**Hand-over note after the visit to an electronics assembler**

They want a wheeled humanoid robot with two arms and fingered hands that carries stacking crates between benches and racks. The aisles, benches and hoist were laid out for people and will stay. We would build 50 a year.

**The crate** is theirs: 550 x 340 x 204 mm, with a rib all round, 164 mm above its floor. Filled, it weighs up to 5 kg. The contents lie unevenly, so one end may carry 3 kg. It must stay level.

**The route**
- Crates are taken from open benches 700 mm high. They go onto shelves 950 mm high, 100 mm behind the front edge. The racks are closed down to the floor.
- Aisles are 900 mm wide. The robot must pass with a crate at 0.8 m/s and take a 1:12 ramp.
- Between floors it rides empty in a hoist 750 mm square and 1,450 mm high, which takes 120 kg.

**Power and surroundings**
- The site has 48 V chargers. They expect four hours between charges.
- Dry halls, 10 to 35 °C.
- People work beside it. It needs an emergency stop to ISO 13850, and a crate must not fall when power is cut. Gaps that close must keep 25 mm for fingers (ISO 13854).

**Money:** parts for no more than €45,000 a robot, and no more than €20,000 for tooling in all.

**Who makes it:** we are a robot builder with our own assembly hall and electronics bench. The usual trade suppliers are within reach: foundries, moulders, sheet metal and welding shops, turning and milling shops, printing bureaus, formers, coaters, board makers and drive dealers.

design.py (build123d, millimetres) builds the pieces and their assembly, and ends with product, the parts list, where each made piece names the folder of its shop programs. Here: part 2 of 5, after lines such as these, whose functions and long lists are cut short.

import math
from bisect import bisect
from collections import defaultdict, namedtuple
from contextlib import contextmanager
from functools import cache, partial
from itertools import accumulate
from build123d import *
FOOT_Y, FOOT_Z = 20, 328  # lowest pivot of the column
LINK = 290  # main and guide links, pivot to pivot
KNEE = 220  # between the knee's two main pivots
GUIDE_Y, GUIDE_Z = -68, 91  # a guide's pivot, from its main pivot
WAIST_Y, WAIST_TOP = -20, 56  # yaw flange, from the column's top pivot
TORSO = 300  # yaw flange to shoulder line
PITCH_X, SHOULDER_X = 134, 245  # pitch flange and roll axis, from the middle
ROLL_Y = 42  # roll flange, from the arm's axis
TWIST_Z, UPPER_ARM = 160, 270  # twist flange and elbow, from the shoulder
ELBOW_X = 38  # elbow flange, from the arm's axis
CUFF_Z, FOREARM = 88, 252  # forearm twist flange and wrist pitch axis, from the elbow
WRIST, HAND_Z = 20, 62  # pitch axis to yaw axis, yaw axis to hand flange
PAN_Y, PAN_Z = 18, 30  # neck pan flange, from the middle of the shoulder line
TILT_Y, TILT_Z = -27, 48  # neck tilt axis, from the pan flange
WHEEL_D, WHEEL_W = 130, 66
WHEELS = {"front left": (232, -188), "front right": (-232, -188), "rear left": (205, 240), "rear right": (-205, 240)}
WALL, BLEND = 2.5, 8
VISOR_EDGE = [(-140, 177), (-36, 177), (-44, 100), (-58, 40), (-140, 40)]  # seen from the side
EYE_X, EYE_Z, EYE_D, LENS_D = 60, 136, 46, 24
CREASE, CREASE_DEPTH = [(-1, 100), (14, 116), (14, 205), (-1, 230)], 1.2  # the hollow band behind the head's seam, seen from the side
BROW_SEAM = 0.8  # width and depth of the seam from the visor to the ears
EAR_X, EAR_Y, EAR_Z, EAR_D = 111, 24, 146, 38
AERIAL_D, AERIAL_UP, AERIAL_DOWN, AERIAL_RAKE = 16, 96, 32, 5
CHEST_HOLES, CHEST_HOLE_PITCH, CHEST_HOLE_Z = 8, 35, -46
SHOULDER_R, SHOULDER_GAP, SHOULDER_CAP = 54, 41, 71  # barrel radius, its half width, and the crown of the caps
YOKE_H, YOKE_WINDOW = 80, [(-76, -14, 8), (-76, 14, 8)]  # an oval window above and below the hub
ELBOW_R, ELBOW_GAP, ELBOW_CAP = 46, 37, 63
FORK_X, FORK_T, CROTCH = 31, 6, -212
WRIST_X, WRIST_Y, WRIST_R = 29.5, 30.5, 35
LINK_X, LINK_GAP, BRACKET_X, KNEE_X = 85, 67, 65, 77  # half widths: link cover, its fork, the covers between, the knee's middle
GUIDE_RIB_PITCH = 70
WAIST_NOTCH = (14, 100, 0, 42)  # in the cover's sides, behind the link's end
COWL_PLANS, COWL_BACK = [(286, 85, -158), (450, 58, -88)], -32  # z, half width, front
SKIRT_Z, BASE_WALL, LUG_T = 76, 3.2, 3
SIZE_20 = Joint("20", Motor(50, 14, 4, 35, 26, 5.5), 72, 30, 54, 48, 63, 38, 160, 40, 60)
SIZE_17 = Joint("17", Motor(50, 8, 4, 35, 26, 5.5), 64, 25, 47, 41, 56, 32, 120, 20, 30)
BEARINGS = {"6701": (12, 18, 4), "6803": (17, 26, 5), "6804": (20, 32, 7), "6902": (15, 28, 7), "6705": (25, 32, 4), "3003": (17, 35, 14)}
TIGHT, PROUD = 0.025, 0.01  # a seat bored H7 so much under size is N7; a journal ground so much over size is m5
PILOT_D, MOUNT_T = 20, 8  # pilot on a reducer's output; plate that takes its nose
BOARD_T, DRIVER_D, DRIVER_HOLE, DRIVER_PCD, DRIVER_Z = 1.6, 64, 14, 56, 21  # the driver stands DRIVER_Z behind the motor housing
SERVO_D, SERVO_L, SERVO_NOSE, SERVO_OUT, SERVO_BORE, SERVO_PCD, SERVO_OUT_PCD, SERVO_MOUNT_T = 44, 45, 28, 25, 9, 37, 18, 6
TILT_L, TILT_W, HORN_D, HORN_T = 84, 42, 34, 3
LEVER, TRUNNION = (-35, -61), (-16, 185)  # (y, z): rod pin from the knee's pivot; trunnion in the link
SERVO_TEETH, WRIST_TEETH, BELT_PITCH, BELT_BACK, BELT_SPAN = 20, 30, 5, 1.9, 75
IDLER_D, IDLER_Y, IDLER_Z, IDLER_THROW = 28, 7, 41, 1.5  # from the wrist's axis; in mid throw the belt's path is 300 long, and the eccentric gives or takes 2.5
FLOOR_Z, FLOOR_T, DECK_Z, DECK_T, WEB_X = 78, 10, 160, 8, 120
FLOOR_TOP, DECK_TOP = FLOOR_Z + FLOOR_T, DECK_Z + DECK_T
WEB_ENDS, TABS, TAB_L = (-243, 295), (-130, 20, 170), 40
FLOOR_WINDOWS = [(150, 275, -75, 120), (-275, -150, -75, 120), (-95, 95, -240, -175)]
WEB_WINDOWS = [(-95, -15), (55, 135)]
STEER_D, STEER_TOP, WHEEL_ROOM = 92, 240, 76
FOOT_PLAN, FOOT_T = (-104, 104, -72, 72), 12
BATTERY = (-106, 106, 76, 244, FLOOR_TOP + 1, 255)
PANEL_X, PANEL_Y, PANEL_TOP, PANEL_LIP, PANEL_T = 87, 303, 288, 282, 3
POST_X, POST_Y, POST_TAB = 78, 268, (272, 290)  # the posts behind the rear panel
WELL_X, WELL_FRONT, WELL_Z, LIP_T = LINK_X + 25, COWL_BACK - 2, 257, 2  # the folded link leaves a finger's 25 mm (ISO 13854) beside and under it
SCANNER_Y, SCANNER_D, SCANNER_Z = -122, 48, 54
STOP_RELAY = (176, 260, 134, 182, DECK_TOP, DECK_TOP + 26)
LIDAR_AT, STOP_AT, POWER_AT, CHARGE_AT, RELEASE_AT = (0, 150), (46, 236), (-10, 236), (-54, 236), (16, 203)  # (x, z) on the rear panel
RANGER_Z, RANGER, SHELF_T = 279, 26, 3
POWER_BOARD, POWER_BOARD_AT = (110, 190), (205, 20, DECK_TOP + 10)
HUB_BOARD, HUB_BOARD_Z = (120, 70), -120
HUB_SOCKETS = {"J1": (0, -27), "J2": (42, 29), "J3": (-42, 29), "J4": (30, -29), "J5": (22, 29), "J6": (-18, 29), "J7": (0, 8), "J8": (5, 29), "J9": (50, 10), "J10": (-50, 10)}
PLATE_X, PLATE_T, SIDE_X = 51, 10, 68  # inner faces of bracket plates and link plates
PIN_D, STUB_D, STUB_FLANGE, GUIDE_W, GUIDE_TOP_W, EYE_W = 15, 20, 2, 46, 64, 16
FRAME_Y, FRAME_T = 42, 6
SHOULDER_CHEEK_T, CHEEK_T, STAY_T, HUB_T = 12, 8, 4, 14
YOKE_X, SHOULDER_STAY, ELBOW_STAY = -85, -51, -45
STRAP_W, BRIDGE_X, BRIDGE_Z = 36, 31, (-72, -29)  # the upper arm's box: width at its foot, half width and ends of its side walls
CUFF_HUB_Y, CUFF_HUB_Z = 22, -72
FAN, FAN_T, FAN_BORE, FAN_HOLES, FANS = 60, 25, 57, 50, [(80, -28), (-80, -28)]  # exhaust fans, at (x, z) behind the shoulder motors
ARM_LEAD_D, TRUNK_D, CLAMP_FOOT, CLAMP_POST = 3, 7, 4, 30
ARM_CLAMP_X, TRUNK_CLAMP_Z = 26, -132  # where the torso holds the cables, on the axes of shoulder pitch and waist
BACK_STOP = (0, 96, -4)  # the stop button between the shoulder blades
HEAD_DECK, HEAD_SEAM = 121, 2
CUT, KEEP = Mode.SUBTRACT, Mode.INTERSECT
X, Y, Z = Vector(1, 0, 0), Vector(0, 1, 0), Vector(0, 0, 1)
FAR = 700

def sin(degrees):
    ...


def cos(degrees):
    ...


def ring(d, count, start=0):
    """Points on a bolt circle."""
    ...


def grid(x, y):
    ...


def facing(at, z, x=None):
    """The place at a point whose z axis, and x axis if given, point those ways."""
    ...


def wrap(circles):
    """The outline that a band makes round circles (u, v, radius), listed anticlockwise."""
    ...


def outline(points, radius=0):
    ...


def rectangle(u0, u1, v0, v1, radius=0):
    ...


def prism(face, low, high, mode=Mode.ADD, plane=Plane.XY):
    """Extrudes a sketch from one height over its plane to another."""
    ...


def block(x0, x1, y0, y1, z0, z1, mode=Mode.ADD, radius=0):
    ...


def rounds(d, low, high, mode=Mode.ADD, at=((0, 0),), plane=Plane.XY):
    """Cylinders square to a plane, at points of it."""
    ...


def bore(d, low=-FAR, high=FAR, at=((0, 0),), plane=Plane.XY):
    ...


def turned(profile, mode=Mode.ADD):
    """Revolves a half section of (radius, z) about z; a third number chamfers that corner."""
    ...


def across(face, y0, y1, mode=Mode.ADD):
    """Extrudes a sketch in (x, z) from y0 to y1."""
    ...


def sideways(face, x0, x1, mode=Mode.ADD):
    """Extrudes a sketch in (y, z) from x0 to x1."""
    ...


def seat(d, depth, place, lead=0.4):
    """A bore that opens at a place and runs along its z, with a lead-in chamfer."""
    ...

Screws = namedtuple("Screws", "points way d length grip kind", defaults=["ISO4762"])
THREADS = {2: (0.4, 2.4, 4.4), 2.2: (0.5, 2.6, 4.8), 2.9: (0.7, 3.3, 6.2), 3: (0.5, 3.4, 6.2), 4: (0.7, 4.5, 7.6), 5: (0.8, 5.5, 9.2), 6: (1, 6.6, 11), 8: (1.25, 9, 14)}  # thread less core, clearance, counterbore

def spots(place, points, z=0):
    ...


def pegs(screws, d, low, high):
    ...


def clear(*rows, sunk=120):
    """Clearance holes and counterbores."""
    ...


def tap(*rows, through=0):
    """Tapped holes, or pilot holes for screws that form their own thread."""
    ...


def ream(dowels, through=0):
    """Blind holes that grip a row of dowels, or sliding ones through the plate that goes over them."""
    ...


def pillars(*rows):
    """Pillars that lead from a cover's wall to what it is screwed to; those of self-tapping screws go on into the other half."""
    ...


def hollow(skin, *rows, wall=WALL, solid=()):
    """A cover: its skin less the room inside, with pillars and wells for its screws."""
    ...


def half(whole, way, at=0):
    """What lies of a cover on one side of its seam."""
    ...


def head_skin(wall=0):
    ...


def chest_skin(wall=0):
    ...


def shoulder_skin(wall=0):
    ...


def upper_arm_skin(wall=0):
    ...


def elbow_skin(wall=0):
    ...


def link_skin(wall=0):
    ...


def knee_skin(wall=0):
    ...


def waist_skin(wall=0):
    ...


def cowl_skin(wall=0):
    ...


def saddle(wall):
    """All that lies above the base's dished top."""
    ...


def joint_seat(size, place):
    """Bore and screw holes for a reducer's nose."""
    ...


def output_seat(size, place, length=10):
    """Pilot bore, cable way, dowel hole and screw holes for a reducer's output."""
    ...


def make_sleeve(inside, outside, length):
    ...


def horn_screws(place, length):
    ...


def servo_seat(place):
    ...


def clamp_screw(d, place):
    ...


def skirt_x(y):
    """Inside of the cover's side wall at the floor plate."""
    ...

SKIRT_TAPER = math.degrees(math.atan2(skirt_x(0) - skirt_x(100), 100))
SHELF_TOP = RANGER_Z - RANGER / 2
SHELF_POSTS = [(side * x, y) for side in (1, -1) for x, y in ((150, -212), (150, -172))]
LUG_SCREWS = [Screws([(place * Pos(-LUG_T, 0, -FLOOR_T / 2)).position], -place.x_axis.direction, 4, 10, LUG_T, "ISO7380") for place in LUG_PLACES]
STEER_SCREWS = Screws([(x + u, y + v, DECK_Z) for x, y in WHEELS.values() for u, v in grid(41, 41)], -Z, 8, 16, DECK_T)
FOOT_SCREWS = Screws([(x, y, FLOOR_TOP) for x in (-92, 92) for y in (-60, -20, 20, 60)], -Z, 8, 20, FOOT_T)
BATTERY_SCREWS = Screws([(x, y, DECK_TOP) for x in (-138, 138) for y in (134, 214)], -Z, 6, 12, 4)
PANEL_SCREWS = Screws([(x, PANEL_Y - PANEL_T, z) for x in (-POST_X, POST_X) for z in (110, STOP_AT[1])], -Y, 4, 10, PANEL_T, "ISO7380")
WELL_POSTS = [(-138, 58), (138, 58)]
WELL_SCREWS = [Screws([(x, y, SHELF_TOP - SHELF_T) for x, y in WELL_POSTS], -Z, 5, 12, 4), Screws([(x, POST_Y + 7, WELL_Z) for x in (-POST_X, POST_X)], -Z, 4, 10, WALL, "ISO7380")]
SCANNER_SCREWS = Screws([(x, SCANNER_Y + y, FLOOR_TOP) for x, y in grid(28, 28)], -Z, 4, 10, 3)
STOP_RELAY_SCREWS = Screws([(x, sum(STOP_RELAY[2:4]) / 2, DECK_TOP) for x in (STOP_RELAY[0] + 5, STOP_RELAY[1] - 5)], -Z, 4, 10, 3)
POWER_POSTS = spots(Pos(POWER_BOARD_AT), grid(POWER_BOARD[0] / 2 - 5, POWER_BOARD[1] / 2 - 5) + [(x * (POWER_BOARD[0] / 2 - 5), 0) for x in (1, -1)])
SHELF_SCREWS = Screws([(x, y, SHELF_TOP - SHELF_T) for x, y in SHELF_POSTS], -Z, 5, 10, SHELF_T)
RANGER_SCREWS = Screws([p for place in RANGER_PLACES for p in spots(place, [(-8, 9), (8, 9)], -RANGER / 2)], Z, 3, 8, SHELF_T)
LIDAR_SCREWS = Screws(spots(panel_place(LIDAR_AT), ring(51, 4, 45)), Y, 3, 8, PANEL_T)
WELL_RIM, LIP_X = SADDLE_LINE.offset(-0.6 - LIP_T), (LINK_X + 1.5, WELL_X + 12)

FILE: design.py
def make_column_well():
    """A tub under the folding link that keeps fingers, spills and dropped parts from battery and boards"""
    ear, notch = SHELF_TOP - SHELF_T, PLATE_X + PLATE_T + 1
    with BuildPart() as well:
        block(-WELL_X - WALL, WELL_X + WALL, WELL_FRONT - WALL, PANEL_LIP + WALL, WELL_Z, FOOT_Z, radius=6 + WALL)
        prism(rectangle(-LIP_X[1], LIP_X[1], WELL_FRONT, PANEL_LIP, 3), -WALL, 1, plane=WELL_RIM)
        prism(wrap([(x, y, 10) for x, y in WELL_POSTS]), ear, ear + WELL_SCREWS[0].grip)
        split(bisect_by=WELL_RIM, keep=Keep.BOTTOM)
        block(-WELL_X, WELL_X, WELL_FRONT, PANEL_LIP, WELL_Z + WALL, FAR, CUT, 6)
        block(-LIP_X[0], LIP_X[0], -FAR, 0, WELL_Z + 12, FAR, CUT)  # it slides in from behind, under the link
        block(-notch - WALL, notch + WALL, WELL_FRONT, 55 + WALL, WELL_Z, WELL_Z + 12)
        block(-notch, notch, -FAR, 55, 0, FAR, CUT)
        clear(*WELL_SCREWS, sunk=0)
    return well.part


def make_well_lip():
    """Soft; it closes the gap beside the link, and gives way to a finger"""
    with BuildPart() as lip:
        block((LIP_X[0] - LIP_X[1]) / 2, (LIP_X[1] - LIP_X[0]) / 2, WELL_FRONT, PANEL_LIP, 0, LIP_T, radius=3)
    return lip.part


def make_panel_post():
    """Welded to the floor plate; it takes a blow on the stop button"""
    with BuildPart() as post:
        block(-DECK_T / 2, DECK_T / 2, POST_Y, PANEL_Y - PANEL_T, FLOOR_TOP, WELL_Z)
        block(-DECK_T / 2, DECK_T / 2, *POST_TAB, FLOOR_TOP - 7, FLOOR_TOP)
        tap(*[row._replace(points=[(0, y, z) for x, y, z in row.points if x > 0]) for row in (PANEL_SCREWS, WELL_SCREWS[1])])
    return post.part


def make_floor_plate():
    (fx, fy), (rx, ry) = WHEELS["front left"], WHEELS["rear left"]
    y0, y1, lug = fy + WHEEL_ROOM + 4, ry - WHEEL_ROOM - 4, LUG_T / cos(SKIRT_TAPER)
    edge = [(fx - WHEEL_ROOM, -262), (fx - WHEEL_ROOM, y0), (skirt_x(y0) - lug, y0), (skirt_x(y1) - lug, y1), (rx - WHEEL_ROOM + 3, y1), (rx - WHEEL_ROOM + 3, PANEL_Y)]
    with BuildPart() as floor:
        prism(outline(edge + [(-x, y) for x, y in edge[::-1]], 12), FLOOR_Z, FLOOR_TOP)
        with Locations(*[(side * (WEB_X + DECK_T / 2), y, FLOOR_Z) for side in (1, -1) for y in TABS[:2]]):
            Box(DECK_T + 0.3, TAB_L + 0.3, FAR, mode=CUT)
        for x0, x1, y0, y1 in FLOOR_WINDOWS:
            block(x0, x1, y0, y1, 0, FAR, CUT, 15)
        with Locations(*[(x, sum(POST_TAB) / 2, FLOOR_Z) for x in (-POST_X, POST_X)]):
            Box(DECK_T + 0.3, POST_TAB[1] - POST_TAB[0] + 0.3, FAR, mode=CUT)
        bore(SCANNER_D + 1, at=[(0, SCANNER_Y)])
        tap(*LUG_SCREWS)
        tap(FOOT_SCREWS, SCANNER_SCREWS, through=FLOOR_T)
    return floor.part


def make_chassis_web():
    """Its tabs locate floor and deck for welding"""
    with BuildPart() as web:
        block(-DECK_T / 2, DECK_T / 2, *WEB_ENDS, FLOOR_TOP, DECK_Z)
        for y in TABS:
            block(-DECK_T / 2, DECK_T / 2, y - TAB_L / 2, y + TAB_L / 2, FLOOR_TOP - 7 * (y in TABS[:2]), DECK_Z + 6)
        for y0, y1 in WEB_WINDOWS:
            sideways(rectangle(y0, y1, FLOOR_TOP + 18, DECK_Z - 18, 12), -FAR, FAR, CUT)
    return web.part


def make_deck(side):
    """Carries two wheel units; the left one also the power board and the stop relay"""
    (fx, fy), (rx, ry) = WHEELS["front left"], WHEELS["rear left"]
    edge = [(WEB_X - 10, WEB_ENDS[0]), (fx + 57, WEB_ENDS[0]), (fx + 57, fy + 60), (rx + 60, fy + 90), (rx + 60, WEB_ENDS[1]), (WEB_X - 10, WEB_ENDS[1])]
    with BuildPart() as deck:
        prism(outline([(side * x, y) for x, y in edge], 14), DECK_Z, DECK_TOP)
        with Locations(*[(side * (WEB_X + DECK_T / 2), y, DECK_Z) for y in TABS]):
            Box(DECK_T + 0.3, TAB_L + 0.3, FAR, mode=CUT)
        bore(STEER_D + 0.6, at=WHEELS.values())
        bore(5, at=SHELF_POSTS + WELL_POSTS)
        bore(3, at=[(p.X, p.Y) for p in POWER_POSTS])
        clear(STEER_SCREWS, sunk=0)
        tap(BATTERY_SCREWS, STOP_RELAY_SCREWS, through=DECK_T)
    return deck.part


def make_sensor_shelf():
    edge = [(185, -247), (284, -234), (298, -216), (309, -189), (292, -182), (280, -196), (172, -196), (164, -160), (136, -160), (128, -205)]
    with BuildPart() as shelf:
        prism(outline(edge + [(-x, y) for x, y in edge[::-1]], 4), SHELF_TOP - SHELF_T, SHELF_TOP)
        clear(SHELF_SCREWS, RANGER_SCREWS, sunk=0)
    return shelf.part


PANEL_HOLES = [(LIDAR_AT, 24), (STOP_AT, 22.3), (POWER_AT, 22.3), (CHARGE_AT, 22.3), (RELEASE_AT, 22.3)]  # IEC 60947-5-1 D22 for the four controls


def make_rear_panel():
    """Closes the cover's slot"""
    t = PANEL_T
    with BuildPart() as panel:
        sideways(rectangle(0, PANEL_Y, 0, PANEL_TOP, 2 * t), -PANEL_X, PANEL_X)
        sideways(rectangle(-10, PANEL_Y - t, t, PANEL_TOP - t, t), -FAR, FAR, CUT)
        block(-FAR, FAR, -FAR, PANEL_LIP, 0, FAR, CUT)
        block(-FAR, FAR, -FAR, FAR, 0, FLOOR_TOP + 1, CUT)
        for at, d in PANEL_HOLES:
            bore(d, at=[at], plane=Plane.XZ)
        clear(PANEL_SCREWS, LIDAR_SCREWS, sunk=0)
    return panel.part


def make_steering_case():
    with BuildPart() as case:
        block(-51, 51, -51, 51, DECK_Z - 10, DECK_Z, radius=10)
        turned([(0, DECK_Z), (STEER_D / 2, DECK_Z), (STEER_D / 2, STEER_TOP, 3), (0, STEER_TOP)])
        bore(60.4, 0, DECK_Z + 20.2)
        bore(8, at=grid(41, 41))
    return case.part


def make_steering_fork():
    with BuildPart() as fork:
        sideways(wrap([(0, WHEEL_D / 2, 16), (26, 142, 4), (-26, 142, 4)]), -WHEEL_W / 2 - 9, WHEEL_W / 2 + 9)
        block(-WHEEL_W / 2 - 1, WHEEL_W / 2 + 1, -FAR, FAR, 0, WHEEL_D + 5, CUT)
        rounds(60, 146, DECK_Z + 20)
        rounds(20, -WHEEL_W / 2 - 1, WHEEL_W / 2 + 1, at=[(0, WHEEL_D / 2)], plane=Plane.YZ)
    return fork.part


def make_wheel():
    with BuildPart() as wheel:
        rounds(WHEEL_D, -WHEEL_W / 2, WHEEL_W / 2, plane=Plane.YZ)
        fillet(wheel.edges().filter_by(GeomType.CIRCLE), 16)
        bore(20.2, plane=Plane.YZ)
    return wheel.part


def make_battery():
    with BuildPart() as battery:
        block(*BATTERY, radius=8)
        block(-147, 147, 122, 226, DECK_TOP, DECK_TOP + BATTERY_SCREWS.grip, radius=6)
        clear(BATTERY_SCREWS, sunk=0)
    return battery.part


def make_ranger():
    with BuildPart() as ranger:
        across(rectangle(-RANGER / 2, RANGER / 2, -RANGER / 2, RANGER / 2, 2), 2, 18)
        rounds(22, -2, 0, plane=Plane.XZ)
        bore(3, -RANGER / 2, 7 - RANGER / 2, [(-8, 9), (8, 9)])
    return ranger.part


def make_scanner():
    """Its head hangs through the floor plate, and sweeps the floor under the skirt for feet and pallets"""
    with BuildPart() as scanner:
        rounds(SCANNER_D, SCANNER_Z, FLOOR_TOP + 24, at=[(0, SCANNER_Y)])
        fillet(scanner.edges().filter_by(GeomType.CIRCLE), 3)
        block(-34, 34, SCANNER_Y - 34, SCANNER_Y + 34, FLOOR_TOP, FLOOR_TOP + SCANNER_SCREWS.grip, radius=6)
        clear(SCANNER_SCREWS, sunk=0)
    return scanner.part


def make_stop_relay():
    x0, x1, y0, y1, z0, z1 = STOP_RELAY
    with BuildPart() as relay:
        block(x0, x1, y0, y1, z0, z0 + STOP_RELAY_SCREWS.grip, radius=4)
        block(x0 + 10, x1 - 10, y0, y1, z0, z1, radius=4)
        clear(STOP_RELAY_SCREWS, sunk=0)
    return relay.part


def make_lidar():
    with BuildPart() as lidar:
        rounds(48, 0, 54)
        fillet(lidar.edges().sort_by(Axis.Z)[-1], 22)
        rounds(64, 0, 28)
        bore(3, 0, 8, ring(51, 4, 45))
    return lidar.part


def make_control(head):
    """A 22 mm panel control: its head's half section, the threaded neck and the contact block."""
    with BuildPart() as control:
        turned([(0, -34), (10, -34), (10, -13), (11, -13), (11, 0), *head])
    return control.part


# ================================================================ Column
PLATE_OUT, SIDE_OUT = PLATE_X + PLATE_T, SIDE_X + PLATE_T
PEDESTAL_Z = FLOOR_TOP + FOOT_T
PEDESTAL_PIN, WAIST_PIN = (FOOT_Y + GUIDE_Y, FOOT_Z + GUIDE_Z), (GUIDE_Y, -GUIDE_Z)
KNEE_PINS = [(GUIDE_Y, GUIDE_Z), (GUIDE_Y, KNEE - GUIDE_Z), (LEVER[0], -LEVER[1]), (LEVER[0], KNEE + LEVER[1])]
KNEE_PIN_X, GUIDE_PIN_X, PIN_WASHER = PLATE_X + 6.5, PLATE_X + 4.6, (5.3, 20, 1.2)
CROSSBARS = [(30, 92), (34, 140)]
WAIST_DECK = (-62, 22, 38, 50)
YAW_SEAT = facing((0, WAIST_Y, WAIST_TOP), Z, X)
DECK_CLAMP = (TRUNK_D, facing((28, WAIST_Y - 2, WAIST_DECK[2]), -Z, -X))


def both_sides(x, points, *rest):
    """A row of screws on each side, driven toward the middle."""
    return [Screws([(side * x, y, z) for y, z in points], -X * side, *rest) for side in (1, -1)]


PEDESTAL_SCREWS = Screws([(side * (PLATE_X + PLATE_T / 2), y, PEDESTAL_Z) for side in (1, -1) for y in (-60, -20, 20, 60)], Z, 6, 16, 5.5)
KNEE_SCREWS = both_sides(KNEE_PIN_X, KNEE_PINS, 5, 12, 2, "ISO7380")
STUB_SCREWS = both_sides(SIDE_OUT, [(y, pivot + z) for pivot in (0, LINK) for z, y in ring(30, 3)], 3, 8, STUB_FLANGE, "ISO7380")
CROSSBAR_SCREWS = both_sides(SIDE_X, [(y, z + dz) for y, z in CROSSBARS for dz in (-9, 9)], 5, 16, 4.8)
WAIST_SCREWS = both_sides(PLATE_X, [(y, 44) for y in (-50, -20, 10)], 5, 14, 4.8)
LINK_COVER_SCREWS = both_sides(SIDE_OUT, [(-8, 50), (22, 215)], 3, 8, 2.5)
KNEE_COVER_SCREWS = both_sides(PLATE_OUT, [(y, KNEE / 2 + dz) for y in (-14, 14) for dz in (-24, 24)], 3, 10, 4)
WAIST_COVER_SCREWS = both_sides(PLATE_OUT, [(-64, 24), (-66, -40)], 3, 10, BRACKET_X - PLATE_OUT, "ISO7380")
COWL_SCREWS = both_sides(PLATE_OUT, [(-48, 326), (-48, 366)], 3, 10, 3)


def pivot_seat(side, y, z):
    """For a 6804 bearing, from the plate's outside."""
    _, outside, width = BEARINGS["6804"]
    seat(outside - TIGHT, width, facing((side * PLATE_OUT, y, z), -X * side))
    bore(outside - 4, at=[(y, z)], plane=Plane.YZ)


def make_pedestal_foot():
    with BuildPart() as foot:
        block(*FOOT_PLAN, FLOOR_TOP, PEDESTAL_Z, radius=10)
        clear(FOOT_SCREWS, PEDESTAL_SCREWS)
    return foot.part


def make_pedestal_plate(side):
    with BuildPart() as plate:
        sideways(wrap([(-69, PEDESTAL_Z + 3, 3), (69, PEDESTAL_Z + 3, 3), (FOOT_Y, FOOT_Z, 25), (*PEDESTAL_PIN, 14)]), side * PLATE_X, side * PLATE_OUT)
        sideways(wrap([(-32, 150, 14), (26, 150, 14), (8, 262, 14), (-28, 262, 14)]), -FAR, FAR, CUT)
        sideways(rectangle(-FAR, FAR, PEDESTAL_PIN[1] - 24, FAR), side * GUIDE_PIN_X, side * FAR, CUT)
        pivot_seat(side, FOOT_Y, FOOT_Z)
        seat(PIN_D + 0.03, PLATE_T, facing((side * GUIDE_PIN_X, *PEDESTAL_PIN), -X * side))
        tap(PEDESTAL_SCREWS)
        tap(*COWL_SCREWS, through=PLATE_T)
    return plate.part


def make_knee_plate():
    with BuildPart() as plate:
        sideways(wrap([(0, 0, 25), (0, KNEE, 25), (*KNEE_PINS[1], 13), (*KNEE_PINS[0], 13)]), PLATE_X, PLATE_OUT)
        for z in (0, KNEE):
            pivot_seat(1, 0, z)
        for y, z in KNEE_PINS:
            seat(PIN_D + 0.03, KNEE_PIN_X - PLATE_X, facing((PLATE_X, y, z), X))
        clear(KNEE_SCREWS[0], sunk=0)
        bore(11, KNEE_PIN_X + KNEE_SCREWS[0].grip, FAR, KNEE_PINS, Plane.YZ)
        tap(KNEE_COVER_SCREWS[0], through=PLATE_T)
    return plate.part


def make_waist_plate(side):
    with BuildPart() as plate:
        sideways(wrap([(*WAIST_PIN, 14), (0, 0, 25), (WAIST_DECK[1] - 3, WAIST_DECK[3] - 3, 3), (-70, WAIST_DECK[3] - 4, 4)]), side * PLATE_X, side * PLATE_OUT)
        pivot_seat(side, 0, 0)
        bore(PIN_WASHER[1] + 1, *sorted((side * GUIDE_PIN_X, side * FAR)), [WAIST_PIN], Plane.YZ)
        seat(PIN_D + 0.03, PLATE_T, facing((side * GUIDE_PIN_X, *WAIST_PIN), -X * side))
        clear(*WAIST_SCREWS)
        tap(*WAIST_COVER_SCREWS, through=PLATE_T)
    return plate.part


def make_waist_deck():
    with BuildPart() as deck:
        block(-PLATE_X, PLATE_X, *WAIST_DECK)
        rounds(SIZE_20.out + 2, WAIST_DECK[3], WAIST_TOP, at=[(0, WAIST_Y)])
        output_seat(SIZE_20, YAW_SEAT, 16)
        bore(24, 0, WAIST_TOP - 8, [(0, WAIST_Y)])
        tap(*WAIST_SCREWS, clamp_screw(*DECK_CLAMP))
    return deck.part


def make_link_plate(side):
    """z runs from the knee's pivot to the far one."""
    boss = PLATE_OUT + 0.05
    with BuildPart() as plate:
        sideways(wrap([(0, 0, 21), (28, 84, 12), (30, 160, 12), (22, 225, 12), (0, LINK, 21), (*TRUNNION, 18), (-18, 70, 12)]), side * SIDE_X, side * SIDE_OUT)
        sideways(wrap([(-1, 86, 15), (-1, 146, 15)]), -FAR, FAR, CUT)
        for z in (0, LINK):  # bosses that bear on the inner rings
            rounds(STUB_D + 3.6, *sorted((side * boss, side * SIDE_X)), at=[(0, z)], plane=Plane.YZ)
            for x, way in ((SIDE_OUT, -side), (boss, side)):
                seat(STUB_D, SIDE_OUT - boss, facing((side * x, 0, z), X * way))
        seat(9.98, PLATE_T, facing((side * SIDE_X, *TRUNNION), X * side))
        clear(*CROSSBAR_SCREWS)
        tap(*LINK_COVER_SCREWS, *STUB_SCREWS, through=PLATE_T)
    return plate.part


def make_crossbar():
    with BuildPart() as bar:
        block(-SIDE_X, SIDE_X, -6, 6, -16, 16)
        tap(*both_sides(SIDE_X, [(0, -9), (0, 9)], *CROSSBAR_SCREWS[0][2:]))
    return bar.part


def make_pivot_stub():
    """z = 0 on the link plate's outside. Ground g6, it slides through plate and inner ring, which it loads from one side only; M6 to pull it."""
    r, length = STUB_D / 2 - 0.01, SIDE_OUT - PLATE_OUT + BEARINGS["6804"][2]
    with BuildPart() as stub:
        turned([(0, -length), (r, -length, 0.6), (r, 0), (19, 0), (19, STUB_FLANGE, 0.4), (3, STUB_FLANGE), (3, -8), (2.5, -8), (2.5, -11), (0, -11)])
        bore(3.4, at=ring(30, 3))
    return stub.part


def make_cross_pin(reach, grip):
    """Held by a screw in each end."""
    with BuildPart() as pin:
        turned([(0, -reach), (PIN_D / 2, -reach, 0.5), (PIN_D / 2, reach, 0.5), (0, reach)])
        tap(*[KNEE_SCREWS[0]._replace(points=[Z * side * reach], way=-Z * side, grip=grip) for side in (1, -1)])
    return pin.part


def make_spacer(width):
    """Centres a guide link or rod eye of that width between the plates."""
    return make_sleeve(PIN_D + 1, PIN_D + 4, PLATE_X - width / 2 - 0.1)


def make_guide_link(far_width):
    """The dark link in front, a channel that is open to the rear; z runs from the knee outward."""
    _, outside, width = BEARINGS["6902"]
    with BuildPart() as guide:
        with BuildSketch(Plane.YZ) as side_view:
            with Locations((0, 0), (0, LINK)):
                Circle(18)
            with Locations((0, LINK / 2)):
                Rectangle(26, LINK)
            fillet(side_view.vertices().filter_by(lambda v: abs(abs(v.X) - 13) < 0.01), 10)
        extrude(amount=far_width / 2, both=True)
        flank = [(GUIDE_W / 2, -20), (GUIDE_W / 2, 30), (far_width / 2, LINK - 30), (far_width / 2, LINK + 20)]
        across(outline(flank + [(-x, z) for x, z in flank[::-1]]), -20, 20, KEEP)
        across(outline([(5 - GUIDE_W / 2, 30), (GUIDE_W / 2 - 5, 30), (far_width / 2 - 5, LINK - 30), (5 - far_width / 2, LINK - 30)], 9), -8, 20, CUT)
        for k in (-1, 0, 1):  # pockets in the flanks, with ribs between them
            sideways(Pos(0, LINK / 2 + k * GUIDE_RIB_PITCH) * rectangle(-6, 7, 2.5 - GUIDE_RIB_PITCH / 2, GUIDE_RIB_PITCH / 2 - 2.5, 5.5), -FAR, FAR, CUT)
        for z, wide in ((0, GUIDE_W), (LINK, far_width)):
            bore(outside - 4, at=[(0, z)], plane=Plane.YZ)
            for side in (1, -1):
                seat(outside - TIGHT, width, facing((side * wide / 2, 0, z), -X * side))
    return guide.part


@cache
def link_cover():
    with BuildPart() as forks:
        sideways(outline([(-70, -60), (70, -60), (70, 30), (20, 44), (-70, 88)]), -LINK_GAP, LINK_GAP)
        sideways(outline([(-70, 142), (0, 142), (0, 240), (70, 240), (70, 400), (-70, 400)]), -LINK_GAP, LINK_GAP)
        fillet(forks.edges().filter_by(lambda e: abs(e.center().X) > 1 and -60 < e.center().Y < -1 and 0 < e.center().Z < 150), BLEND)
    with BuildPart() as cover:
        hollow(link_skin, *LINK_COVER_SCREWS)
        add(forks.part, mode=CUT)
        block(-21, 21, -FAR, 0, 0, LINK, CUT)  # the actuator's barrel swings out here, behind the guide link
    return cover.part


@cache
def knee_cover():
    with BuildPart() as cover:
        hollow(knee_skin, *KNEE_COVER_SCREWS)
        bore(STUB_D + 7, at=[(0, 0), (0, KNEE)], plane=Plane.YZ)
        block(-GUIDE_W / 2 - 4, GUIDE_W / 2 + 4, -FAR, 0, -FAR, FAR, CUT)
        for low, high in ((-FAR, 12), (KNEE - 12, FAR)):  # cable ways
            block(-PLATE_X, PLATE_X, -FAR, 22, low, high, CUT)
    return cover.part


def make_knee_cheek():
    return half(half(knee_cover(), -Y), X)


def make_waist_cover():
    with BuildPart() as cover:
        add(waist_skin())
        add(waist_skin(WALL).cut(*pillars(*WAIST_COVER_SCREWS)), mode=CUT)
        clear(*WAIST_COVER_SCREWS, sunk=0)
        block(WALL - BRACKET_X, BRACKET_X - WALL, -60, FAR, -FAR, WAIST_TOP - 1 - WALL, CUT)  # it slides on from the front
        block(-GUIDE_TOP_W / 2 - 3, GUIDE_TOP_W / 2 + 3, -90, 0, -FAR, 0, CUT)
        prism(wrap([(0, WAIST_Y, 27), (0, 100, 27)]), 0, FAR, CUT)
        sideways(wrap([(0, 0, 13.5), (100, 0, 13.5)]), -FAR, FAR, CUT)
        sideways(rectangle(*WAIST_NOTCH, 3), -FAR, FAR, CUT)
    return cover.part


def make_pedestal_cowl():
    with BuildPart() as cowl:
        hollow(cowl_skin, *COWL_SCREWS)
        add(saddle(-1), mode=KEEP)
        block(-FAR, FAR, COWL_BACK, FAR, 0, FAR, CUT)
        block(-GUIDE_W / 2 - 3, GUIDE_W / 2 + 3, -64, 0, 400, FAR, CUT, 4)
    return cowl.part


# ================================================================ Torso: the origin lies in the middle of the shoulder line
FRAME_OUT = FRAME_Y + FRAME_T
YAW_MOUNT = facing((0, 0, -TORSO), Z, X)
PITCH_MOUNT = facing((PITCH_X, 0, 0), -X, -Z)
PAN_MOUNT = facing((0, PAN_Y, PAN_Z), -Z, Y)
HUB_PLACE = facing((0, FRAME_Y - 10, HUB_BOARD_Z), -Y, X)
GRAPHICS, CONTROL, COMPUTER_Z = (100, 87, 42), (146, 102, 32), -112


def front_and_back(y, points, *rest):
    """A row of screws in front and one behind, driven toward the middle."""
    return [Screws([(x, side * y, z) for x, z in points], -Y * side, *rest) for side in (-1, 1)]


YAW_PLATE_SCREWS = front_and_back(FRAME_Y, [(x, 5 - TORSO) for x in (-38, -20, 20, 38)], 4, 14, FRAME_T)
SHOULDER_PLATE_SCREWS = front_and_back(FRAME_Y, [(side * (PITCH_X - 5), z) for side in (1, -1) for z in (-38, -22, 21)], 4, 12, FRAME_T)
NECK_PLATE_SCREWS = front_and_back(FRAME_Y, [(x, PAN_Z - 4) for x in (-26, 26)], 3, 12, FRAME_T)
CHEST_SCREWS = front_and_back(FRAME_OUT, [(-40, -262), (40, -262)], 3, 10, 4)
BACK_SCREWS = Screws([(side * x, FRAME_OUT, z) for side in (1, -1) for x, z in ((100, 8), (38, 14))], -Y, 3, 10, 4)
BACK_STOP_PLACE = facing(BACK_STOP, Y, X)
CHEST_SEAM_SCREWS = Screws([(side * x, 6, z) for side in (1, -1) for x, z in ((106, 49), (119, -165))], -Y, 2.9, 13, 4, "TAPPING")
GRAPHICS_SCREWS = Screws([(x, -FRAME_OUT, COMPUTER_Z + z) for x, z in grid(GRAPHICS[0] / 2 + 6, 36)], Y, 3, 8, 3)
CONTROL_SCREWS = Screws([(x, FRAME_OUT, COMPUTER_Z + z) for x, z in grid(CONTROL[0] / 2 + 6, 30)], -Y, 3, 8, 3)
HUB_POSTS = spots(HUB_PLACE, grid(HUB_BOARD[0] / 2 - 5, HUB_BOARD[1] / 2 - 5))
HUB_SCREWS = Screws(HUB_POSTS, Y, 3, 6, BOARD_T)
FAN_PLACES = [facing((x, FRAME_OUT, z), Y, X * math.copysign(1, x)) for x, z in FANS]
FAN_SCREWS = Screws([p for place in FAN_PLACES for p in spots(place, grid(FAN_HOLES / 2, FAN_HOLES / 2))], -Y, 3, 30, FAN_T)
TRUNK_CLAMP = (TRUNK_D, facing((0, CLAMP_POST - FRAME_Y, TRUNK_CLAMP_Z), Y, Z))
ARM_CLAMPS = {side: (ARM_LEAD_D, facing((side * ARM_CLAMP_X, CLAMP_POST - FRAME_Y, 0), Y, X)) for side in (1, -1)}
CLAMP_POSTS = [clamp_screw(*clamp).points[0] - Y * CLAMP_POST for clamp in (TRUNK_CLAMP, *ARM_CLAMPS.values())]


def make_torso_plate(side):
    """The frame's front (-1) or back (1)"""
    edge = [(48, -TORSO - 1 + 0.5), (PITCH_X + 1, -48), (PITCH_X + 1, 28), (40, PAN_Z + 0.5)]
    row = (side + 1) // 2
    sill = -150 if side > 0 else TRUNK_CLAMP_Z + 7
    top = [(44, -52), (44, 6)] if side > 0 else [(88, -52), (88, 6), (48, 6), (34, -14)]
    with BuildPart() as plate:
        across(outline(edge + [(-x, z) for x, z in edge[::-1]], 3), *sorted((side * FRAME_Y, side * FRAME_OUT)))
        for window in ([(-26, -276), (26, -276), (58, -180), (-58, -180)], [(-42, sill), (42, sill), (42, -76), (-42, -76)], top + [(-x, z) for x, z in top[::-1]]):
            across(outline(window, 10), -FAR, FAR, CUT)
        clear(YAW_PLATE_SCREWS[row], SHOULDER_PLATE_SCREWS[row], NECK_PLATE_SCREWS[row], sunk=0)
        tap(CHEST_SCREWS[row], *((BACK_SCREWS, CONTROL_SCREWS, FAN_SCREWS) if side > 0 else (GRAPHICS_SCREWS,)), through=FRAME_T)
        if side > 0:
            bore(FAN_BORE, at=FANS, plane=Plane.XZ)
        bore(3, at=[(p.X, p.Z) for p in (HUB_POSTS if side > 0 else CLAMP_POSTS)], plane=Plane.XZ)
    return plate.part


def make_yaw_plate():
    with BuildPart() as plate:
        block(-46, 46, -FRAME_Y, FRAME_Y, 1 - TORSO, 1 + MOUNT_T - TORSO)
        joint_seat(SIZE_20, YAW_MOUNT)
        tap(*YAW_PLATE_SCREWS)
    return plate.part


def make_shoulder_plate():
    with BuildPart() as plate:
        sideways(outline([(-FRAME_Y, -44), (FRAME_Y, -44), (FRAME_Y, 28), (24, 39), (-24, 39), (-FRAME_Y, 28)]), PITCH_X - 1 - MOUNT_T, PITCH_X - 1)
        joint_seat(SIZE_20, PITCH_MOUNT)
        tap(*SHOULDER_PLATE_SCREWS)
    return plate.part


def make_neck_plate():
    with BuildPart() as plate:
        block(-32, 32, -FRAME_Y, FRAME_Y, PAN_Z - 1 - SERVO_MOUNT_T, PAN_Z - 1)
        servo_seat(PAN_MOUNT)
        tap(*NECK_PLATE_SCREWS)
    return plate.part

def make_computer(size, screws):
    """A board in a finned case with two mounting flanges."""
    (wide, high, deep), side = size, -screws.way.Y
    with BuildPart() as computer:
        across(Pos(0, COMPUTER_Z) * rectangle(-wide / 2, wide / 2, -high / 2, high / 2, 4), *sorted((side * FRAME_OUT, side * (FRAME_OUT + deep))))
        across(Pos(0, COMPUTER_Z) * rectangle(-wide / 2 - 11, wide / 2 + 11, -41, 41, 3), *sorted((side * FRAME_OUT, side * (FRAME_OUT + screws.grip))))
        with Locations((0, side * (FRAME_OUT + deep), COMPUTER_Z)), GridLocations(9, 0, wide // 9 - 1, 1):
            Box(6, 20, high, mode=CUT)
        clear(screws, sunk=0)
    return computer.part


def make_fan():
    """Frame, struts and motor; it blows along z. The impeller is left out"""
    with BuildPart() as fan:
        block(-FAN / 2, FAN / 2, -FAN / 2, FAN / 2, 0, FAN_T, radius=4)
        bore(FAN_BORE)
        for angle in (45, -45):
            prism(Rot(0, 0, angle) * rectangle(-FAN / 2, FAN / 2, -1.2, 1.2), FAN_T - 3, FAN_T)
        rounds(26, 3, FAN_T)
        bore(THREADS[3][1], at=grid(FAN_HOLES / 2, FAN_HOLES / 2))
    return fan.part


def make_plain_board(size, posts, hole, pegs=()):
    with BuildPart() as board:
        block(-size[0] / 2, size[0] / 2, -size[1] / 2, size[1] / 2, 0, BOARD_T, radius=2)
        bore(hole, at=posts)
        if pegs:
            bore(3, at=pegs)
    return board.part


def make_power_board():
    return make_plain_board(POWER_BOARD, [(p.X - POWER_BOARD_AT[0], p.Y - POWER_BOARD_AT[1]) for p in POWER_POSTS], 3.2)


def make_hub_board():
    spread = {"J1": (-12.6, 12.6), "J2": (-2.35, 2.35), "J3": (-2.35, 2.35), "J6": (-3.85, 3.85), "J7": (), "J9": (), "J10": ()}  # Mini-Fit and Micro-Fit pegs
    return make_plain_board(HUB_BOARD, [(p.X, p.Z - HUB_BOARD_Z) for p in HUB_POSTS], 3.2, [(x + dx, y) for ref, (x, y) in HUB_SOCKETS.items() for dx in spread.get(ref, [0])])


@cache
def chest_cover():
    """Air comes in under the rim and through the lower vents, passes both computers and the shoulder motors, and leaves by the fans' ducts: 12 l/s carry 117 W off at 8 K."""
    ducts = [place * Pos(0, 0, FAN_T + 1) * make_sleeve(FAN_BORE, FAN_BORE + 2 * WALL, 40) for place in FAN_PLACES]
    with BuildPart() as cover:
        hollow(chest_skin, *CHEST_SCREWS, BACK_SCREWS, CHEST_SEAM_SCREWS, solid=[*ducts, BACK_STOP_PLACE * Pos(-44, -26, -5) * Solid.make_box(88, 48, 20)])
        bore(32, 0, 20, plane=Plane(BACK_STOP_PLACE))  # a thick pad between two pillars carries the stop button, IEC 60947-5-1 D22
        bore(22.3, -10, 0, plane=Plane(BACK_STOP_PLACE))
        bore(SIZE_20.out + 5, plane=Plane.YZ)
        bore(42, 0, FAR, [(0, PAN_Y)])
        bore(4, 60, FAR, [((k - (CHEST_HOLES - 1) / 2) * CHEST_HOLE_PITCH, CHEST_HOLE_Z) for k in range(CHEST_HOLES)], Plane.XZ)
        bore(260, 55, FAR, [(0, -TORSO - 116)], Plane.XZ)  # arch over the waist
        for z in range(-150, -70, 12):  # vents behind the control computer
            across(rectangle(-45, 45, z - 2, z + 2, 1.9), 80, FAR, CUT)
        chords = {v: math.sqrt((FAN_BORE / 2) ** 2 - (abs(v) + 2) ** 2) - 0.5 for v in range(-24, 25, 6)}
        add([Solid.extrude(place * Pos(0, v, FAN_T) * rectangle(-u, u, -2, 2, 1.9), Y * 40) for place in FAN_PLACES for v, u in chords.items()], mode=CUT)  # grilles over the fans
    return cover.part


# ================================================================ Neck (origin on the pan flange) and head (origin on the tilt axis)
NECK_SEAT = facing((0, 0, 0), -Z, Vector(1, 1, 0))
NECK_TOP, HORN_X = TILT_Z - TILT_W / 2, TILT_L / 2 + HORN_T
NECK_SCREWS = (lambda s: s._replace(points=[p for p in s.points if p.Y > -1]))(horn_screws(NECK_SEAT, 25))
TILT_SCREWS = Screws([(x, TILT_Y + y, NECK_TOP) for x, y in grid(TILT_L / 2 - 5, 12)], Z, 3, 10, 4.8)
TILT_HORN_SCREWS = both_sides(HORN_X, ring(26, 6), 3, 8, STAY_T)
HEAD_DECK_SCREWS = both_sides(HORN_X, [(8, HEAD_DECK - 3), (32, HEAD_DECK - 3)], 3, 10, STAY_T)
CAMERA_SCREWS = Screws([(x, -48, HEAD_DECK) for x in (-18, 18)], Z, 3, 10, 6)
HEAD_BACK_SCREWS = Screws([(x, 60, HEAD_DECK - 3) for x in (-32, 32)], -Y, 3, 10, 4)
CHIN_SCREWS = Screws([(x, -64, HEAD_DECK - 6) for x in (-26, 26)], Z, 3, 10, 4.5)  # they hold the face, from wells under the chin
HEAD_SEAM_SCREWS = Screws([(side * x, HEAD_SEAM, z) for side in (1, -1) for x, z in ((52, 220), (84, 94))], -Y, 2.9, 13, 4, "TAPPING")
BROW_SCREWS = Screws([(side * x, y, VISOR_EDGE[0][1]) for side in (1, -1) for x, y in ((35, -95), (87, -61))], -Z, 2.2, 9.5, 3, "TAPPING")
VISOR_SCREWS = Screws([(side * x, y, z) for side in (1, -1) for x, y, z in ((89, -43, 106), (42, -52, 65))], Y, 2.2, 9.5, 4, "TAPPING")
EAR_PLACES = [facing((side * EAR_X, EAR_Y, EAR_Z), X * side, Vector(0, sin(AERIAL_RAKE), cos(AERIAL_RAKE))) for side in (1, -1)]
EAR_T, EAR_BOSS, CAMERA_Y, LENS_Y = 8, 7, -63, -82


def make_neck_post():
    with BuildPart() as post:
        rounds(32, 0, NECK_TOP)
        prism(wrap([(x, TILT_Y + y, 5) for x, y in grid(TILT_L / 2 - 5, 13)[:3]] + [(0, 0, 16), (5 - TILT_L / 2, TILT_Y + 13, 5)]), NECK_TOP - 8, NECK_TOP)
        bore(SERVO_BORE)
        clear(NECK_SCREWS)
        clear(TILT_SCREWS, sunk=4)
    return post.part


def make_tilt_case():
    with BuildPart() as case:
        rounds(TILT_W - 2, -TILT_L / 2, TILT_L / 2, plane=Plane.YZ)
        for side in (1, -1):
            sideways(rectangle(-TILT_W / 2, TILT_W / 2, -TILT_W / 2, TILT_W / 2, 5), side * (TILT_L / 2 - 11), side * TILT_L / 2)
            end = Plane((0, 0, 0), z_dir=X * side)
            bore(HORN_D + 0.6, TILT_L / 2 - 2.2, FAR, plane=end)
            rounds(4.5, TILT_L / 2, TILT_L / 2 + 1.5, at=grid(16.5, 16.5), plane=end)  # heads of the case's screws
            rounds(TILT_W - 0.4, 9, 13, plane=end)  # rib
        bore(8.2, plane=Plane.YZ)
        bore(3, -TILT_W / 2, 7 - TILT_W / 2, grid(TILT_L / 2 - 5, 12))
    return case.part


def make_tilt_horns():
    with BuildPart() as horns:
        rounds(8, -HORN_X, HORN_X, plane=Plane.YZ)
        for side in (1, -1):
            rounds(HORN_D, TILT_L / 2 - 2, HORN_X, plane=Plane((0, 0, 0), z_dir=X * side))
        bore(3, at=ring(26, 6), plane=Plane.YZ)
    return horns.part


def make_head_bracket():
    with BuildPart() as bracket:
        sideways(wrap([(0, 0, 19), (34, HEAD_DECK - 3, 5), (6, HEAD_DECK - 3, 5)]), HORN_X, HORN_X + STAY_T)
        for y in (-7, 7):
            sideways(wrap([(y + 5, 30, 3.5), (y + 15, 92, 3.5)]), -FAR, FAR, CUT)
        bore(12, plane=Plane.YZ)
        clear(TILT_HORN_SCREWS[0], HEAD_DECK_SCREWS[0], sunk=0)
    return bracket.part


def make_head_deck():
    with BuildPart() as deck:
        block(-HORN_X, HORN_X, -70, 60, HEAD_DECK - 6, HEAD_DECK, radius=3)
        block(-26, 26, -26, 44, 0, FAR, CUT, 10)
        clear(CAMERA_SCREWS, sunk=0)
        tap(*HEAD_DECK_SCREWS, HEAD_BACK_SCREWS)
        tap(CHIN_SCREWS, through=6)
    return deck.part


def make_camera():
    with BuildPart() as camera:
        across(rectangle(-86, 86, HEAD_DECK, 2 * EYE_Z - HEAD_DECK, 10), CAMERA_Y, CAMERA_Y + 32)
        rounds(LENS_D - 2, -CAMERA_Y, 1 - LENS_Y, at=[(-EYE_X, EYE_Z), (EYE_X, EYE_Z)], plane=Plane.XZ)
        tap(CAMERA_SCREWS, through=6)
    return camera.part


@cache
def head_cover():
    eyes = [Plane((x, LENS_Y, EYE_Z), z_dir=-Y) for x in (-EYE_X, EYE_X)]
    sockets = [Solid.make_cone(LENS_D / 2 + 5, EYE_D / 2 + 7, 26, eye.offset(-2)) for eye in eyes]
    bosses = [place * Pos(0, 0, -EAR_BOSS) * Solid.make_cylinder(EAR_D / 2 + 2, 20) for place in EAR_PLACES]
    ribs = [Pos(x - WALL / 2, y - 60, 0) * Solid.make_box(WALL, 60, z - 4) for x, y, z in CHIN_SCREWS.points]  # they tie the four pillars to the wall
    ribs += [Pos(x - WALL / 2, y + 4, 0) * Solid.make_box(WALL, 80, z) for x, y, z in HEAD_BACK_SCREWS.points]
    with BuildPart() as cover:
        hollow(head_skin, HEAD_BACK_SCREWS, CHIN_SCREWS, solid=sockets + bosses + ribs + pegs(BROW_SCREWS, 13, -26, 14) + pegs(VISOR_SCREWS, 12, -45, 10) + pegs(HEAD_SEAM_SCREWS, 11, -200, 34))
        clear(HEAD_SEAM_SCREWS, BROW_SCREWS, VISOR_SCREWS)
        tap(HEAD_SEAM_SCREWS, BROW_SCREWS, VISOR_SCREWS)
        add(pegs(VISOR_SCREWS, THREADS[2.2][1], 0, 0.6), mode=CUT)  # countersinks, as the seam slants here
        for eye in eyes:
            add(Solid.make_cone(LENS_D / 2 + 3, EYE_D / 2 + 4, 24, eye), mode=CUT)
            bore(LENS_D, -5, 1, plane=eye)
        for place in EAR_PLACES:
            bore(EAR_D + 0.6, 0, 20, plane=Plane(place))
            bore(8.4, -12, 0, plane=Plane(place))
        block(-HORN_X - 7, HORN_X + 7, -14, 52, 0, 100, CUT, 6)
    return cover.part


def make_visor():
    with BuildPart() as visor:
        add(head_cover())
        sideways(outline(VISOR_EDGE, 22), -FAR, FAR, KEEP)
    return visor.part


def make_head_front():
    brow = VISOR_EDGE[0][1]
    with BuildPart() as seam:
        block(-FAR, FAR, -50, FAR, brow, brow + BROW_SEAM)
        add(head_skin(BROW_SEAM), mode=CUT)
    with BuildPart() as front:
        add(half(head_cover(), -Y, -HEAD_SEAM))
        sideways(outline(VISOR_EDGE, 22), -FAR, FAR, CUT)
        add(seam.part, mode=CUT)
    return front.part


def make_head_back():
    with BuildPart() as band:
        sideways(Pos(HEAD_SEAM, 0) * outline(CREASE), -FAR, FAR)
        add(head_skin(CREASE_DEPTH), mode=CUT)
    with BuildPart() as back:
        add(half(head_cover(), Y, HEAD_SEAM))
        add(band.part, mode=CUT)
    return back.part


def make_ear():
    with BuildPart() as ear:
        turned([(4.2, 0), (EAR_D / 2, 0), (EAR_D / 2, EAR_T, 3), (4.2, EAR_T)])
    return ear.part


def make_aerial():
    """A rod along x on a bulkhead stem along z."""
    with BuildPart() as aerial:
        rounds(AERIAL_D, -AERIAL_DOWN, AERIAL_UP, at=[(0, EAR_T + 10)], plane=Plane.YZ)
        fillet(aerial.edges().filter_by(GeomType.CIRCLE), 3)
        rounds(AERIAL_D + 1.4, 4 - AERIAL_DOWN, 10, at=[(0, EAR_T + 10)], plane=Plane.YZ)
        rounds(13, EAR_T, EAR_T + 9)
        rounds(8, -EAR_BOSS - 7, EAR_T)
    return aerial.part


# ================================================================ Arm: the left one is drawn, hanging, x outward; the right one has the same pieces
PITCH_SEAT = Pos(-SHOULDER_X, 0, 0) * PITCH_MOUNT
ROLL_SEAT = facing((0, ROLL_Y, 0), -Y, -Z)
TWIST_MOUNT = facing((0, 0, -TWIST_Z), Z, -X)
TWIST_SEAT = Pos(0, 0, UPPER_ARM) * TWIST_MOUNT
ELBOW_SEAT = facing((ELBOW_X, 0, 0), -X, Z)
CUFF_SEAT = facing((0, 0, -CUFF_Z), -Z, -Y)
BELT_SEAT = facing((FORK_X + FORK_T + 1, 0, BELT_SPAN - FOREARM), -X, -Y)
WRIST_MOUNT = facing((0, WRIST_Y - 1.5, -WRIST), -Y, -Z)
WRIST_SEAT = Pos(0, 0, WRIST) * WRIST_MOUNT
STRAP_Y, ELBOW_PLATE_X, ELBOW_HUB_Z = ROLL_Y - 1 - MOUNT_T, ELBOW_X - 1 - MOUNT_T, UPPER_ARM - TWIST_Z - HUB_T
BLOCK_X, BLOCK_Y, YOKE_Y, YOKE_T = 27, -13, 32, 5

YOKE_SCREWS = Screws([(YOKE_X + HUB_T / 2, ROLL_Y, z) for z in (-11, 0, 11)], -Y, 5, 12, 2.8)
YOKE_DOWELS = Screws([(YOKE_X + HUB_T / 2, ROLL_Y, z) for z in (-22, 22)], -Y, 5, 14, 6)
HUB_CLAMP = (ARM_LEAD_D, facing((YOKE_X + HUB_T, 25, 0), X, Y))
SHOULDER_STAY_SCREWS = Screws([(YOKE_X + 9, SHOULDER_STAY, z) for z in (-16, 16)], Y, 3, 10, STAY_T, "ISO7380")
CAP_POINTS = [(30, 18), (30, -18), (-30, -22)]
SHOULDER_COVER_SCREWS = [Screws([(x, y, z) for x, z in CAP_POINTS], way, 3, 10, 6) for y, way in ((SHOULDER_STAY - STAY_T, Y), (ROLL_Y + SHOULDER_CHEEK_T, -Y))]
STRAP_POINTS = [(BRIDGE_X - MOUNT_T / 2, z) for z in (BRIDGE_Z[0] + 5, sum(BRIDGE_Z) / 2, BRIDGE_Z[1] - 5)] + [(13, 5 - TWIST_Z)]
STRAP_SCREWS = front_and_back(STRAP_Y, [(side * x, z) for side in (1, -1) for x, z in STRAP_POINTS], 4, 10, 3.8)
STRAP_FLANK = [(STRAP_W / 2, -TWIST_Z - 0.5), (BRIDGE_X + 2, BRIDGE_Z[0])]
UPPER_COVER_SCREWS = both_sides(BRIDGE_X, [(y, -62) for y in (-14, 14)], 3, 10, 4)
UPPER_SEAM_SCREWS = Screws([(3, y, 45) for y in (-20, 20)], -X, 2.9, 13, 4, "TAPPING")
ELBOW_PLATE_SCREWS = Screws([(ELBOW_PLATE_X, y, ELBOW_HUB_Z + HUB_T / 2) for y in (-12, 12)], -X, 5, 10, 2.8)
ELBOW_DOWELS = Screws([(ELBOW_PLATE_X, y, ELBOW_HUB_Z - 2.5) for y in (-12, 12)], -X, 5, 14, 6)
ELBOW_COVER_SCREWS = front_and_back(26, [(x, ELBOW_HUB_Z - 4) for x in (-14, 14)], 3, 16, 11)
ELBOW_SEAM_SCREWS = Screws([(-14, 3, 50), (14, 3, 50), (0, 3, 6.5 - ELBOW_R)], -Y, 2.2, 9.5, 4, "TAPPING")
CUFF_SCREWS = Screws([(ELBOW_X, y, CUFF_HUB_Z + 6) for y in (-6.5, 6.5)], -X, 5, 12, 2.8)
CUFF_DOWELS = Screws([(ELBOW_X, y, CUFF_HUB_Z + 6) for y in (-16, 16)], -X, 5, 14, 6)
ELBOW_STAY_SCREWS = Screws([(ELBOW_STAY, y, CUFF_HUB_Z + 7) for y in (-6, 6)], X, 3, 10, STAY_T, "ISO7380")
CUFF_COVER_SCREWS = [Screws([(x, y, 8) for y in (-25, 25)], way, 3, length, length - 4) for x, way, length in ((ELBOW_STAY - STAY_T, X, 10), (ELBOW_X + CHEEK_T, -X, 12))]
FORK_SCREWS = both_sides(FORK_X, [(y, -CUFF_Z - 4) for y in (-10.5, -3.5, 3.5, 10.5)] + [(y, CROTCH + 5) for y in (-20, 20)], 3, 8, 2.8)
FORK_DOWELS = both_sides(FORK_X, [(y, CROTCH + 5) for y in (-12, 12)], 3, 10, 4)
IDLER_PLACE = facing((FORK_X + FORK_T, -IDLER_Y, IDLER_Z - FOREARM), X, -Z)
IDLER_SCREW = Screws(spots(IDLER_PLACE, [(IDLER_THROW, 0)]), -X, 5, 25, 19.2)
FOREARM_COVER_SCREWS = both_sides(FORK_X + FORK_T, [(0, -108)], 3, 8, 2.5)
FOREARM_SEAM_SCREWS = Screws([(-4, y, z) for y, z in ((-33, -200), (33, -200))], X, 2.9, 13, 4, "TAPPING")
WRIST_SHAFT_SCREWS = [Screws([(side * BLOCK_X, y, z) for y, z in ring(SERVO_OUT_PCD, 4, 45)], -X * side, 3, length, grip) for side, length, grip in ((1, 20, 15.8), (-1, 16, 11))]
WRIST_COVER_SCREWS = [Screws([(side * x, y, z) for side in (-1, 1)], way, 3, 8, grip, "ISO7380") for x, y, z, way, grip in ((22, WRIST_Y - 2.5, 0, -Y, 2.5), (20, BLOCK_Y, 13.5, Y, 3.5))]
HAND_YOKE_SCREWS = front_and_back(YOKE_Y, [(x, 7 - HAND_Z) for x in (-17, 17)], 3, 8, 2)
PALM_SCREWS = Screws([(12, -20, 0), (12, 20, 0), (-12, -7, 0), (-12, 7, 0)], -Z, 2.9, 13, 5, "TAPPING")


def make_shoulder_hub():
    with BuildPart() as hub:
        block(YOKE_X, YOKE_X + HUB_T, SHOULDER_STAY, ROLL_Y, -28, 28)
        rounds(SIZE_20.out + 1, PITCH_X - SHOULDER_X, YOKE_X, plane=Plane.YZ)
        output_seat(SIZE_20, PITCH_SEAT, 30)
        tap(YOKE_SCREWS, SHOULDER_STAY_SCREWS, clamp_screw(*HUB_CLAMP))
        ream(YOKE_DOWELS)
    return hub.part


def make_shoulder_cheek():
    with BuildPart() as cheek:
        across(wrap([(0, 0, 40), (YOKE_X + 3, 25, 3), (YOKE_X + 3, -25, 3)]), ROLL_Y, ROLL_Y + SHOULDER_CHEEK_T)
        across(wrap([(-62, 0, 6), (-40, 0, 6)]), 0, FAR, CUT)  # cable way
        across(wrap([(-62, 0, 8), (0, 0, 8)]), ROLL_Y + CHEEK_T, FAR, CUT)
        bore(SIZE_20.out, -FAR, -ROLL_Y - CHEEK_T, plane=Plane.XZ)
        output_seat(SIZE_20, ROLL_SEAT)
        clear(YOKE_SCREWS)
        ream(YOKE_DOWELS, SHOULDER_CHEEK_T)
        tap(SHOULDER_COVER_SCREWS[1])
    return cheek.part


def make_shoulder_stay():
    """Guards the roll driver and carries the cap on that side."""
    with BuildPart() as stay:
        across(wrap([(0, 0, 41), (YOKE_X + 6, 20, 3), (YOKE_X + 6, -20, 3)]), SHOULDER_STAY - STAY_T, SHOULDER_STAY)
        bore(54, plane=Plane.XZ)
        clear(SHOULDER_STAY_SCREWS, sunk=0)
        tap(SHOULDER_COVER_SCREWS[0], through=STAY_T)
    return stay.part


@cache
def shoulder_cover():
    with BuildPart() as cover:
        hollow(shoulder_skin, *SHOULDER_COVER_SCREWS)
        block(-SHOULDER_R - 8, FAR, -SHOULDER_GAP - 1, SHOULDER_GAP + 1, -FAR, FAR, CUT)
        bore(SIZE_20.out + 2, -FAR, YOKE_X, plane=Plane.YZ)
        prism(wrap(YOKE_WINDOW), -FAR, FAR, CUT)
    return cover.part


def make_upper_arm_plate():
    """With the strap and two bridges it makes a closed box that begins at the roll reducer's rim."""
    flank = [*STRAP_FLANK, (BRIDGE_X + 2, 0)]
    with BuildPart() as plate:
        with BuildSketch(Plane.XZ.offset(-STRAP_Y)) as shape:
            Circle(38)
            add(outline(flank + [(-x, z) for x, z in flank[::-1]]))
            fillet(shape.vertices().filter_by(lambda v: -50 < v.Y < -10), 20)
        extrude(amount=-MOUNT_T)
        joint_seat(SIZE_20, ROLL_SEAT)
        clear(STRAP_SCREWS[1])
    return plate.part


def make_upper_arm_strap():
    flank = [*STRAP_FLANK, (BRIDGE_X + 2, BRIDGE_Z[1] + 1)]
    with BuildPart() as strap:
        across(outline(flank + [(-x, z) for x, z in flank[::-1]]), -STRAP_Y - MOUNT_T, -STRAP_Y)
        across(rectangle(-21, 21, -54, 0, 10), -FAR, FAR, CUT)  # passes the roll driver and its cable
        across(wrap([(0, -128, 8), (0, -92, 14)]), -FAR, FAR, CUT)
        clear(STRAP_SCREWS[0])
    return strap.part


def make_upper_arm_bridge():
    with BuildPart() as bridge:
        block(BRIDGE_X - MOUNT_T, BRIDGE_X, -STRAP_Y, STRAP_Y, *BRIDGE_Z)
        tap(*STRAP_SCREWS)
        tap(UPPER_COVER_SCREWS[0], through=MOUNT_T)
    return bridge.part


def make_twist_ring():
    with BuildPart() as mount:
        rounds(76, 1 - TWIST_Z, 1 + MOUNT_T - TWIST_Z)
        block(-FAR, FAR, -STRAP_Y, STRAP_Y, -FAR, 0, KEEP)
        joint_seat(SIZE_17, TWIST_MOUNT)
        tap(*STRAP_SCREWS)
    return mount.part


@cache
def upper_arm_cover():
    with BuildPart() as cover:
        hollow(upper_arm_skin, *UPPER_COVER_SCREWS, UPPER_SEAM_SCREWS)
        for side in (1, -1):
            bore(2 * SHOULDER_R + 3, SHOULDER_GAP, FAR, plane=Plane((0, 0, 0), Z, Y * side))
            across(rectangle(-FAR, 0, -YOKE_H / 2 - 12, 0), *sorted((side * SHOULDER_GAP, side * FAR)), CUT)  # passes the yoke when the arm hangs
    return cover.part


def make_elbow_hub():
    with BuildPart() as hub:
        prism(wrap([(-18, -18, 8), (ELBOW_PLATE_X - 3, -23, 3), (ELBOW_PLATE_X - 3, 23, 3), (-18, 18, 8)]), ELBOW_HUB_Z - 8, ELBOW_HUB_Z + HUB_T - 1.5)
        rounds(SIZE_17.out + 2, ELBOW_HUB_Z, ELBOW_HUB_Z + HUB_T)
        output_seat(SIZE_17, TWIST_SEAT, 20)
        tap(ELBOW_PLATE_SCREWS, *ELBOW_COVER_SCREWS)
        ream(ELBOW_DOWELS)
    return hub.part


def make_elbow_plate():
    top = ELBOW_HUB_Z + HUB_T - 1.5
    with BuildPart() as plate:
        with BuildSketch(Plane.YZ.offset(ELBOW_PLATE_X)) as shape:
            Circle(34)
            add(outline([(-10, 0), (19, 0), (19, top), (-19, top)]))
            fillet(shape.vertices().filter_by(lambda v: 10 < v.Y < 50), 7)
        extrude(amount=MOUNT_T)
        joint_seat(SIZE_17, ELBOW_SEAT)
        clear(ELBOW_PLATE_SCREWS)
        ream(ELBOW_DOWELS, MOUNT_T)
    return plate.part


@cache
def elbow_cover():
    with BuildPart() as cover:
        hollow(elbow_skin, *ELBOW_COVER_SCREWS, ELBOW_SEAM_SCREWS)
        for side in (1, -1):
            bore(2 * ELBOW_R + 3, ELBOW_GAP, FAR, plane=Plane((0, 0, 0), -Z, X * side))
    return cover.part


def make_elbow_cheek():
    with BuildPart() as cheek:
        rounds(62, ELBOW_X, ELBOW_X + CHEEK_T, plane=Plane.YZ)
        flank = [(15, 0), (15, -48), (CUFF_HUB_Y, CUFF_HUB_Z + 12), (CUFF_HUB_Y, CUFF_HUB_Z)]
        sideways(outline(flank + [(-y, z) for y, z in flank[::-1]]), ELBOW_X, ELBOW_X + CHEEK_T)
        fillet(cheek.edges().filter_by(Axis.X).filter_by(lambda e: abs(abs(e.center().Y) - 15) < 0.01 and -50 < e.center().Z < -20), 7)
        sideways(wrap([(0, -52, 5), (0, -28, 5)]), 0, FAR, CUT)  # cable way
        output_seat(SIZE_17, ELBOW_SEAT)
        clear(CUFF_SCREWS)
        ream(CUFF_DOWELS, CHEEK_T)
        tap(CUFF_COVER_SCREWS[1], through=CHEEK_T)
    return cheek.part
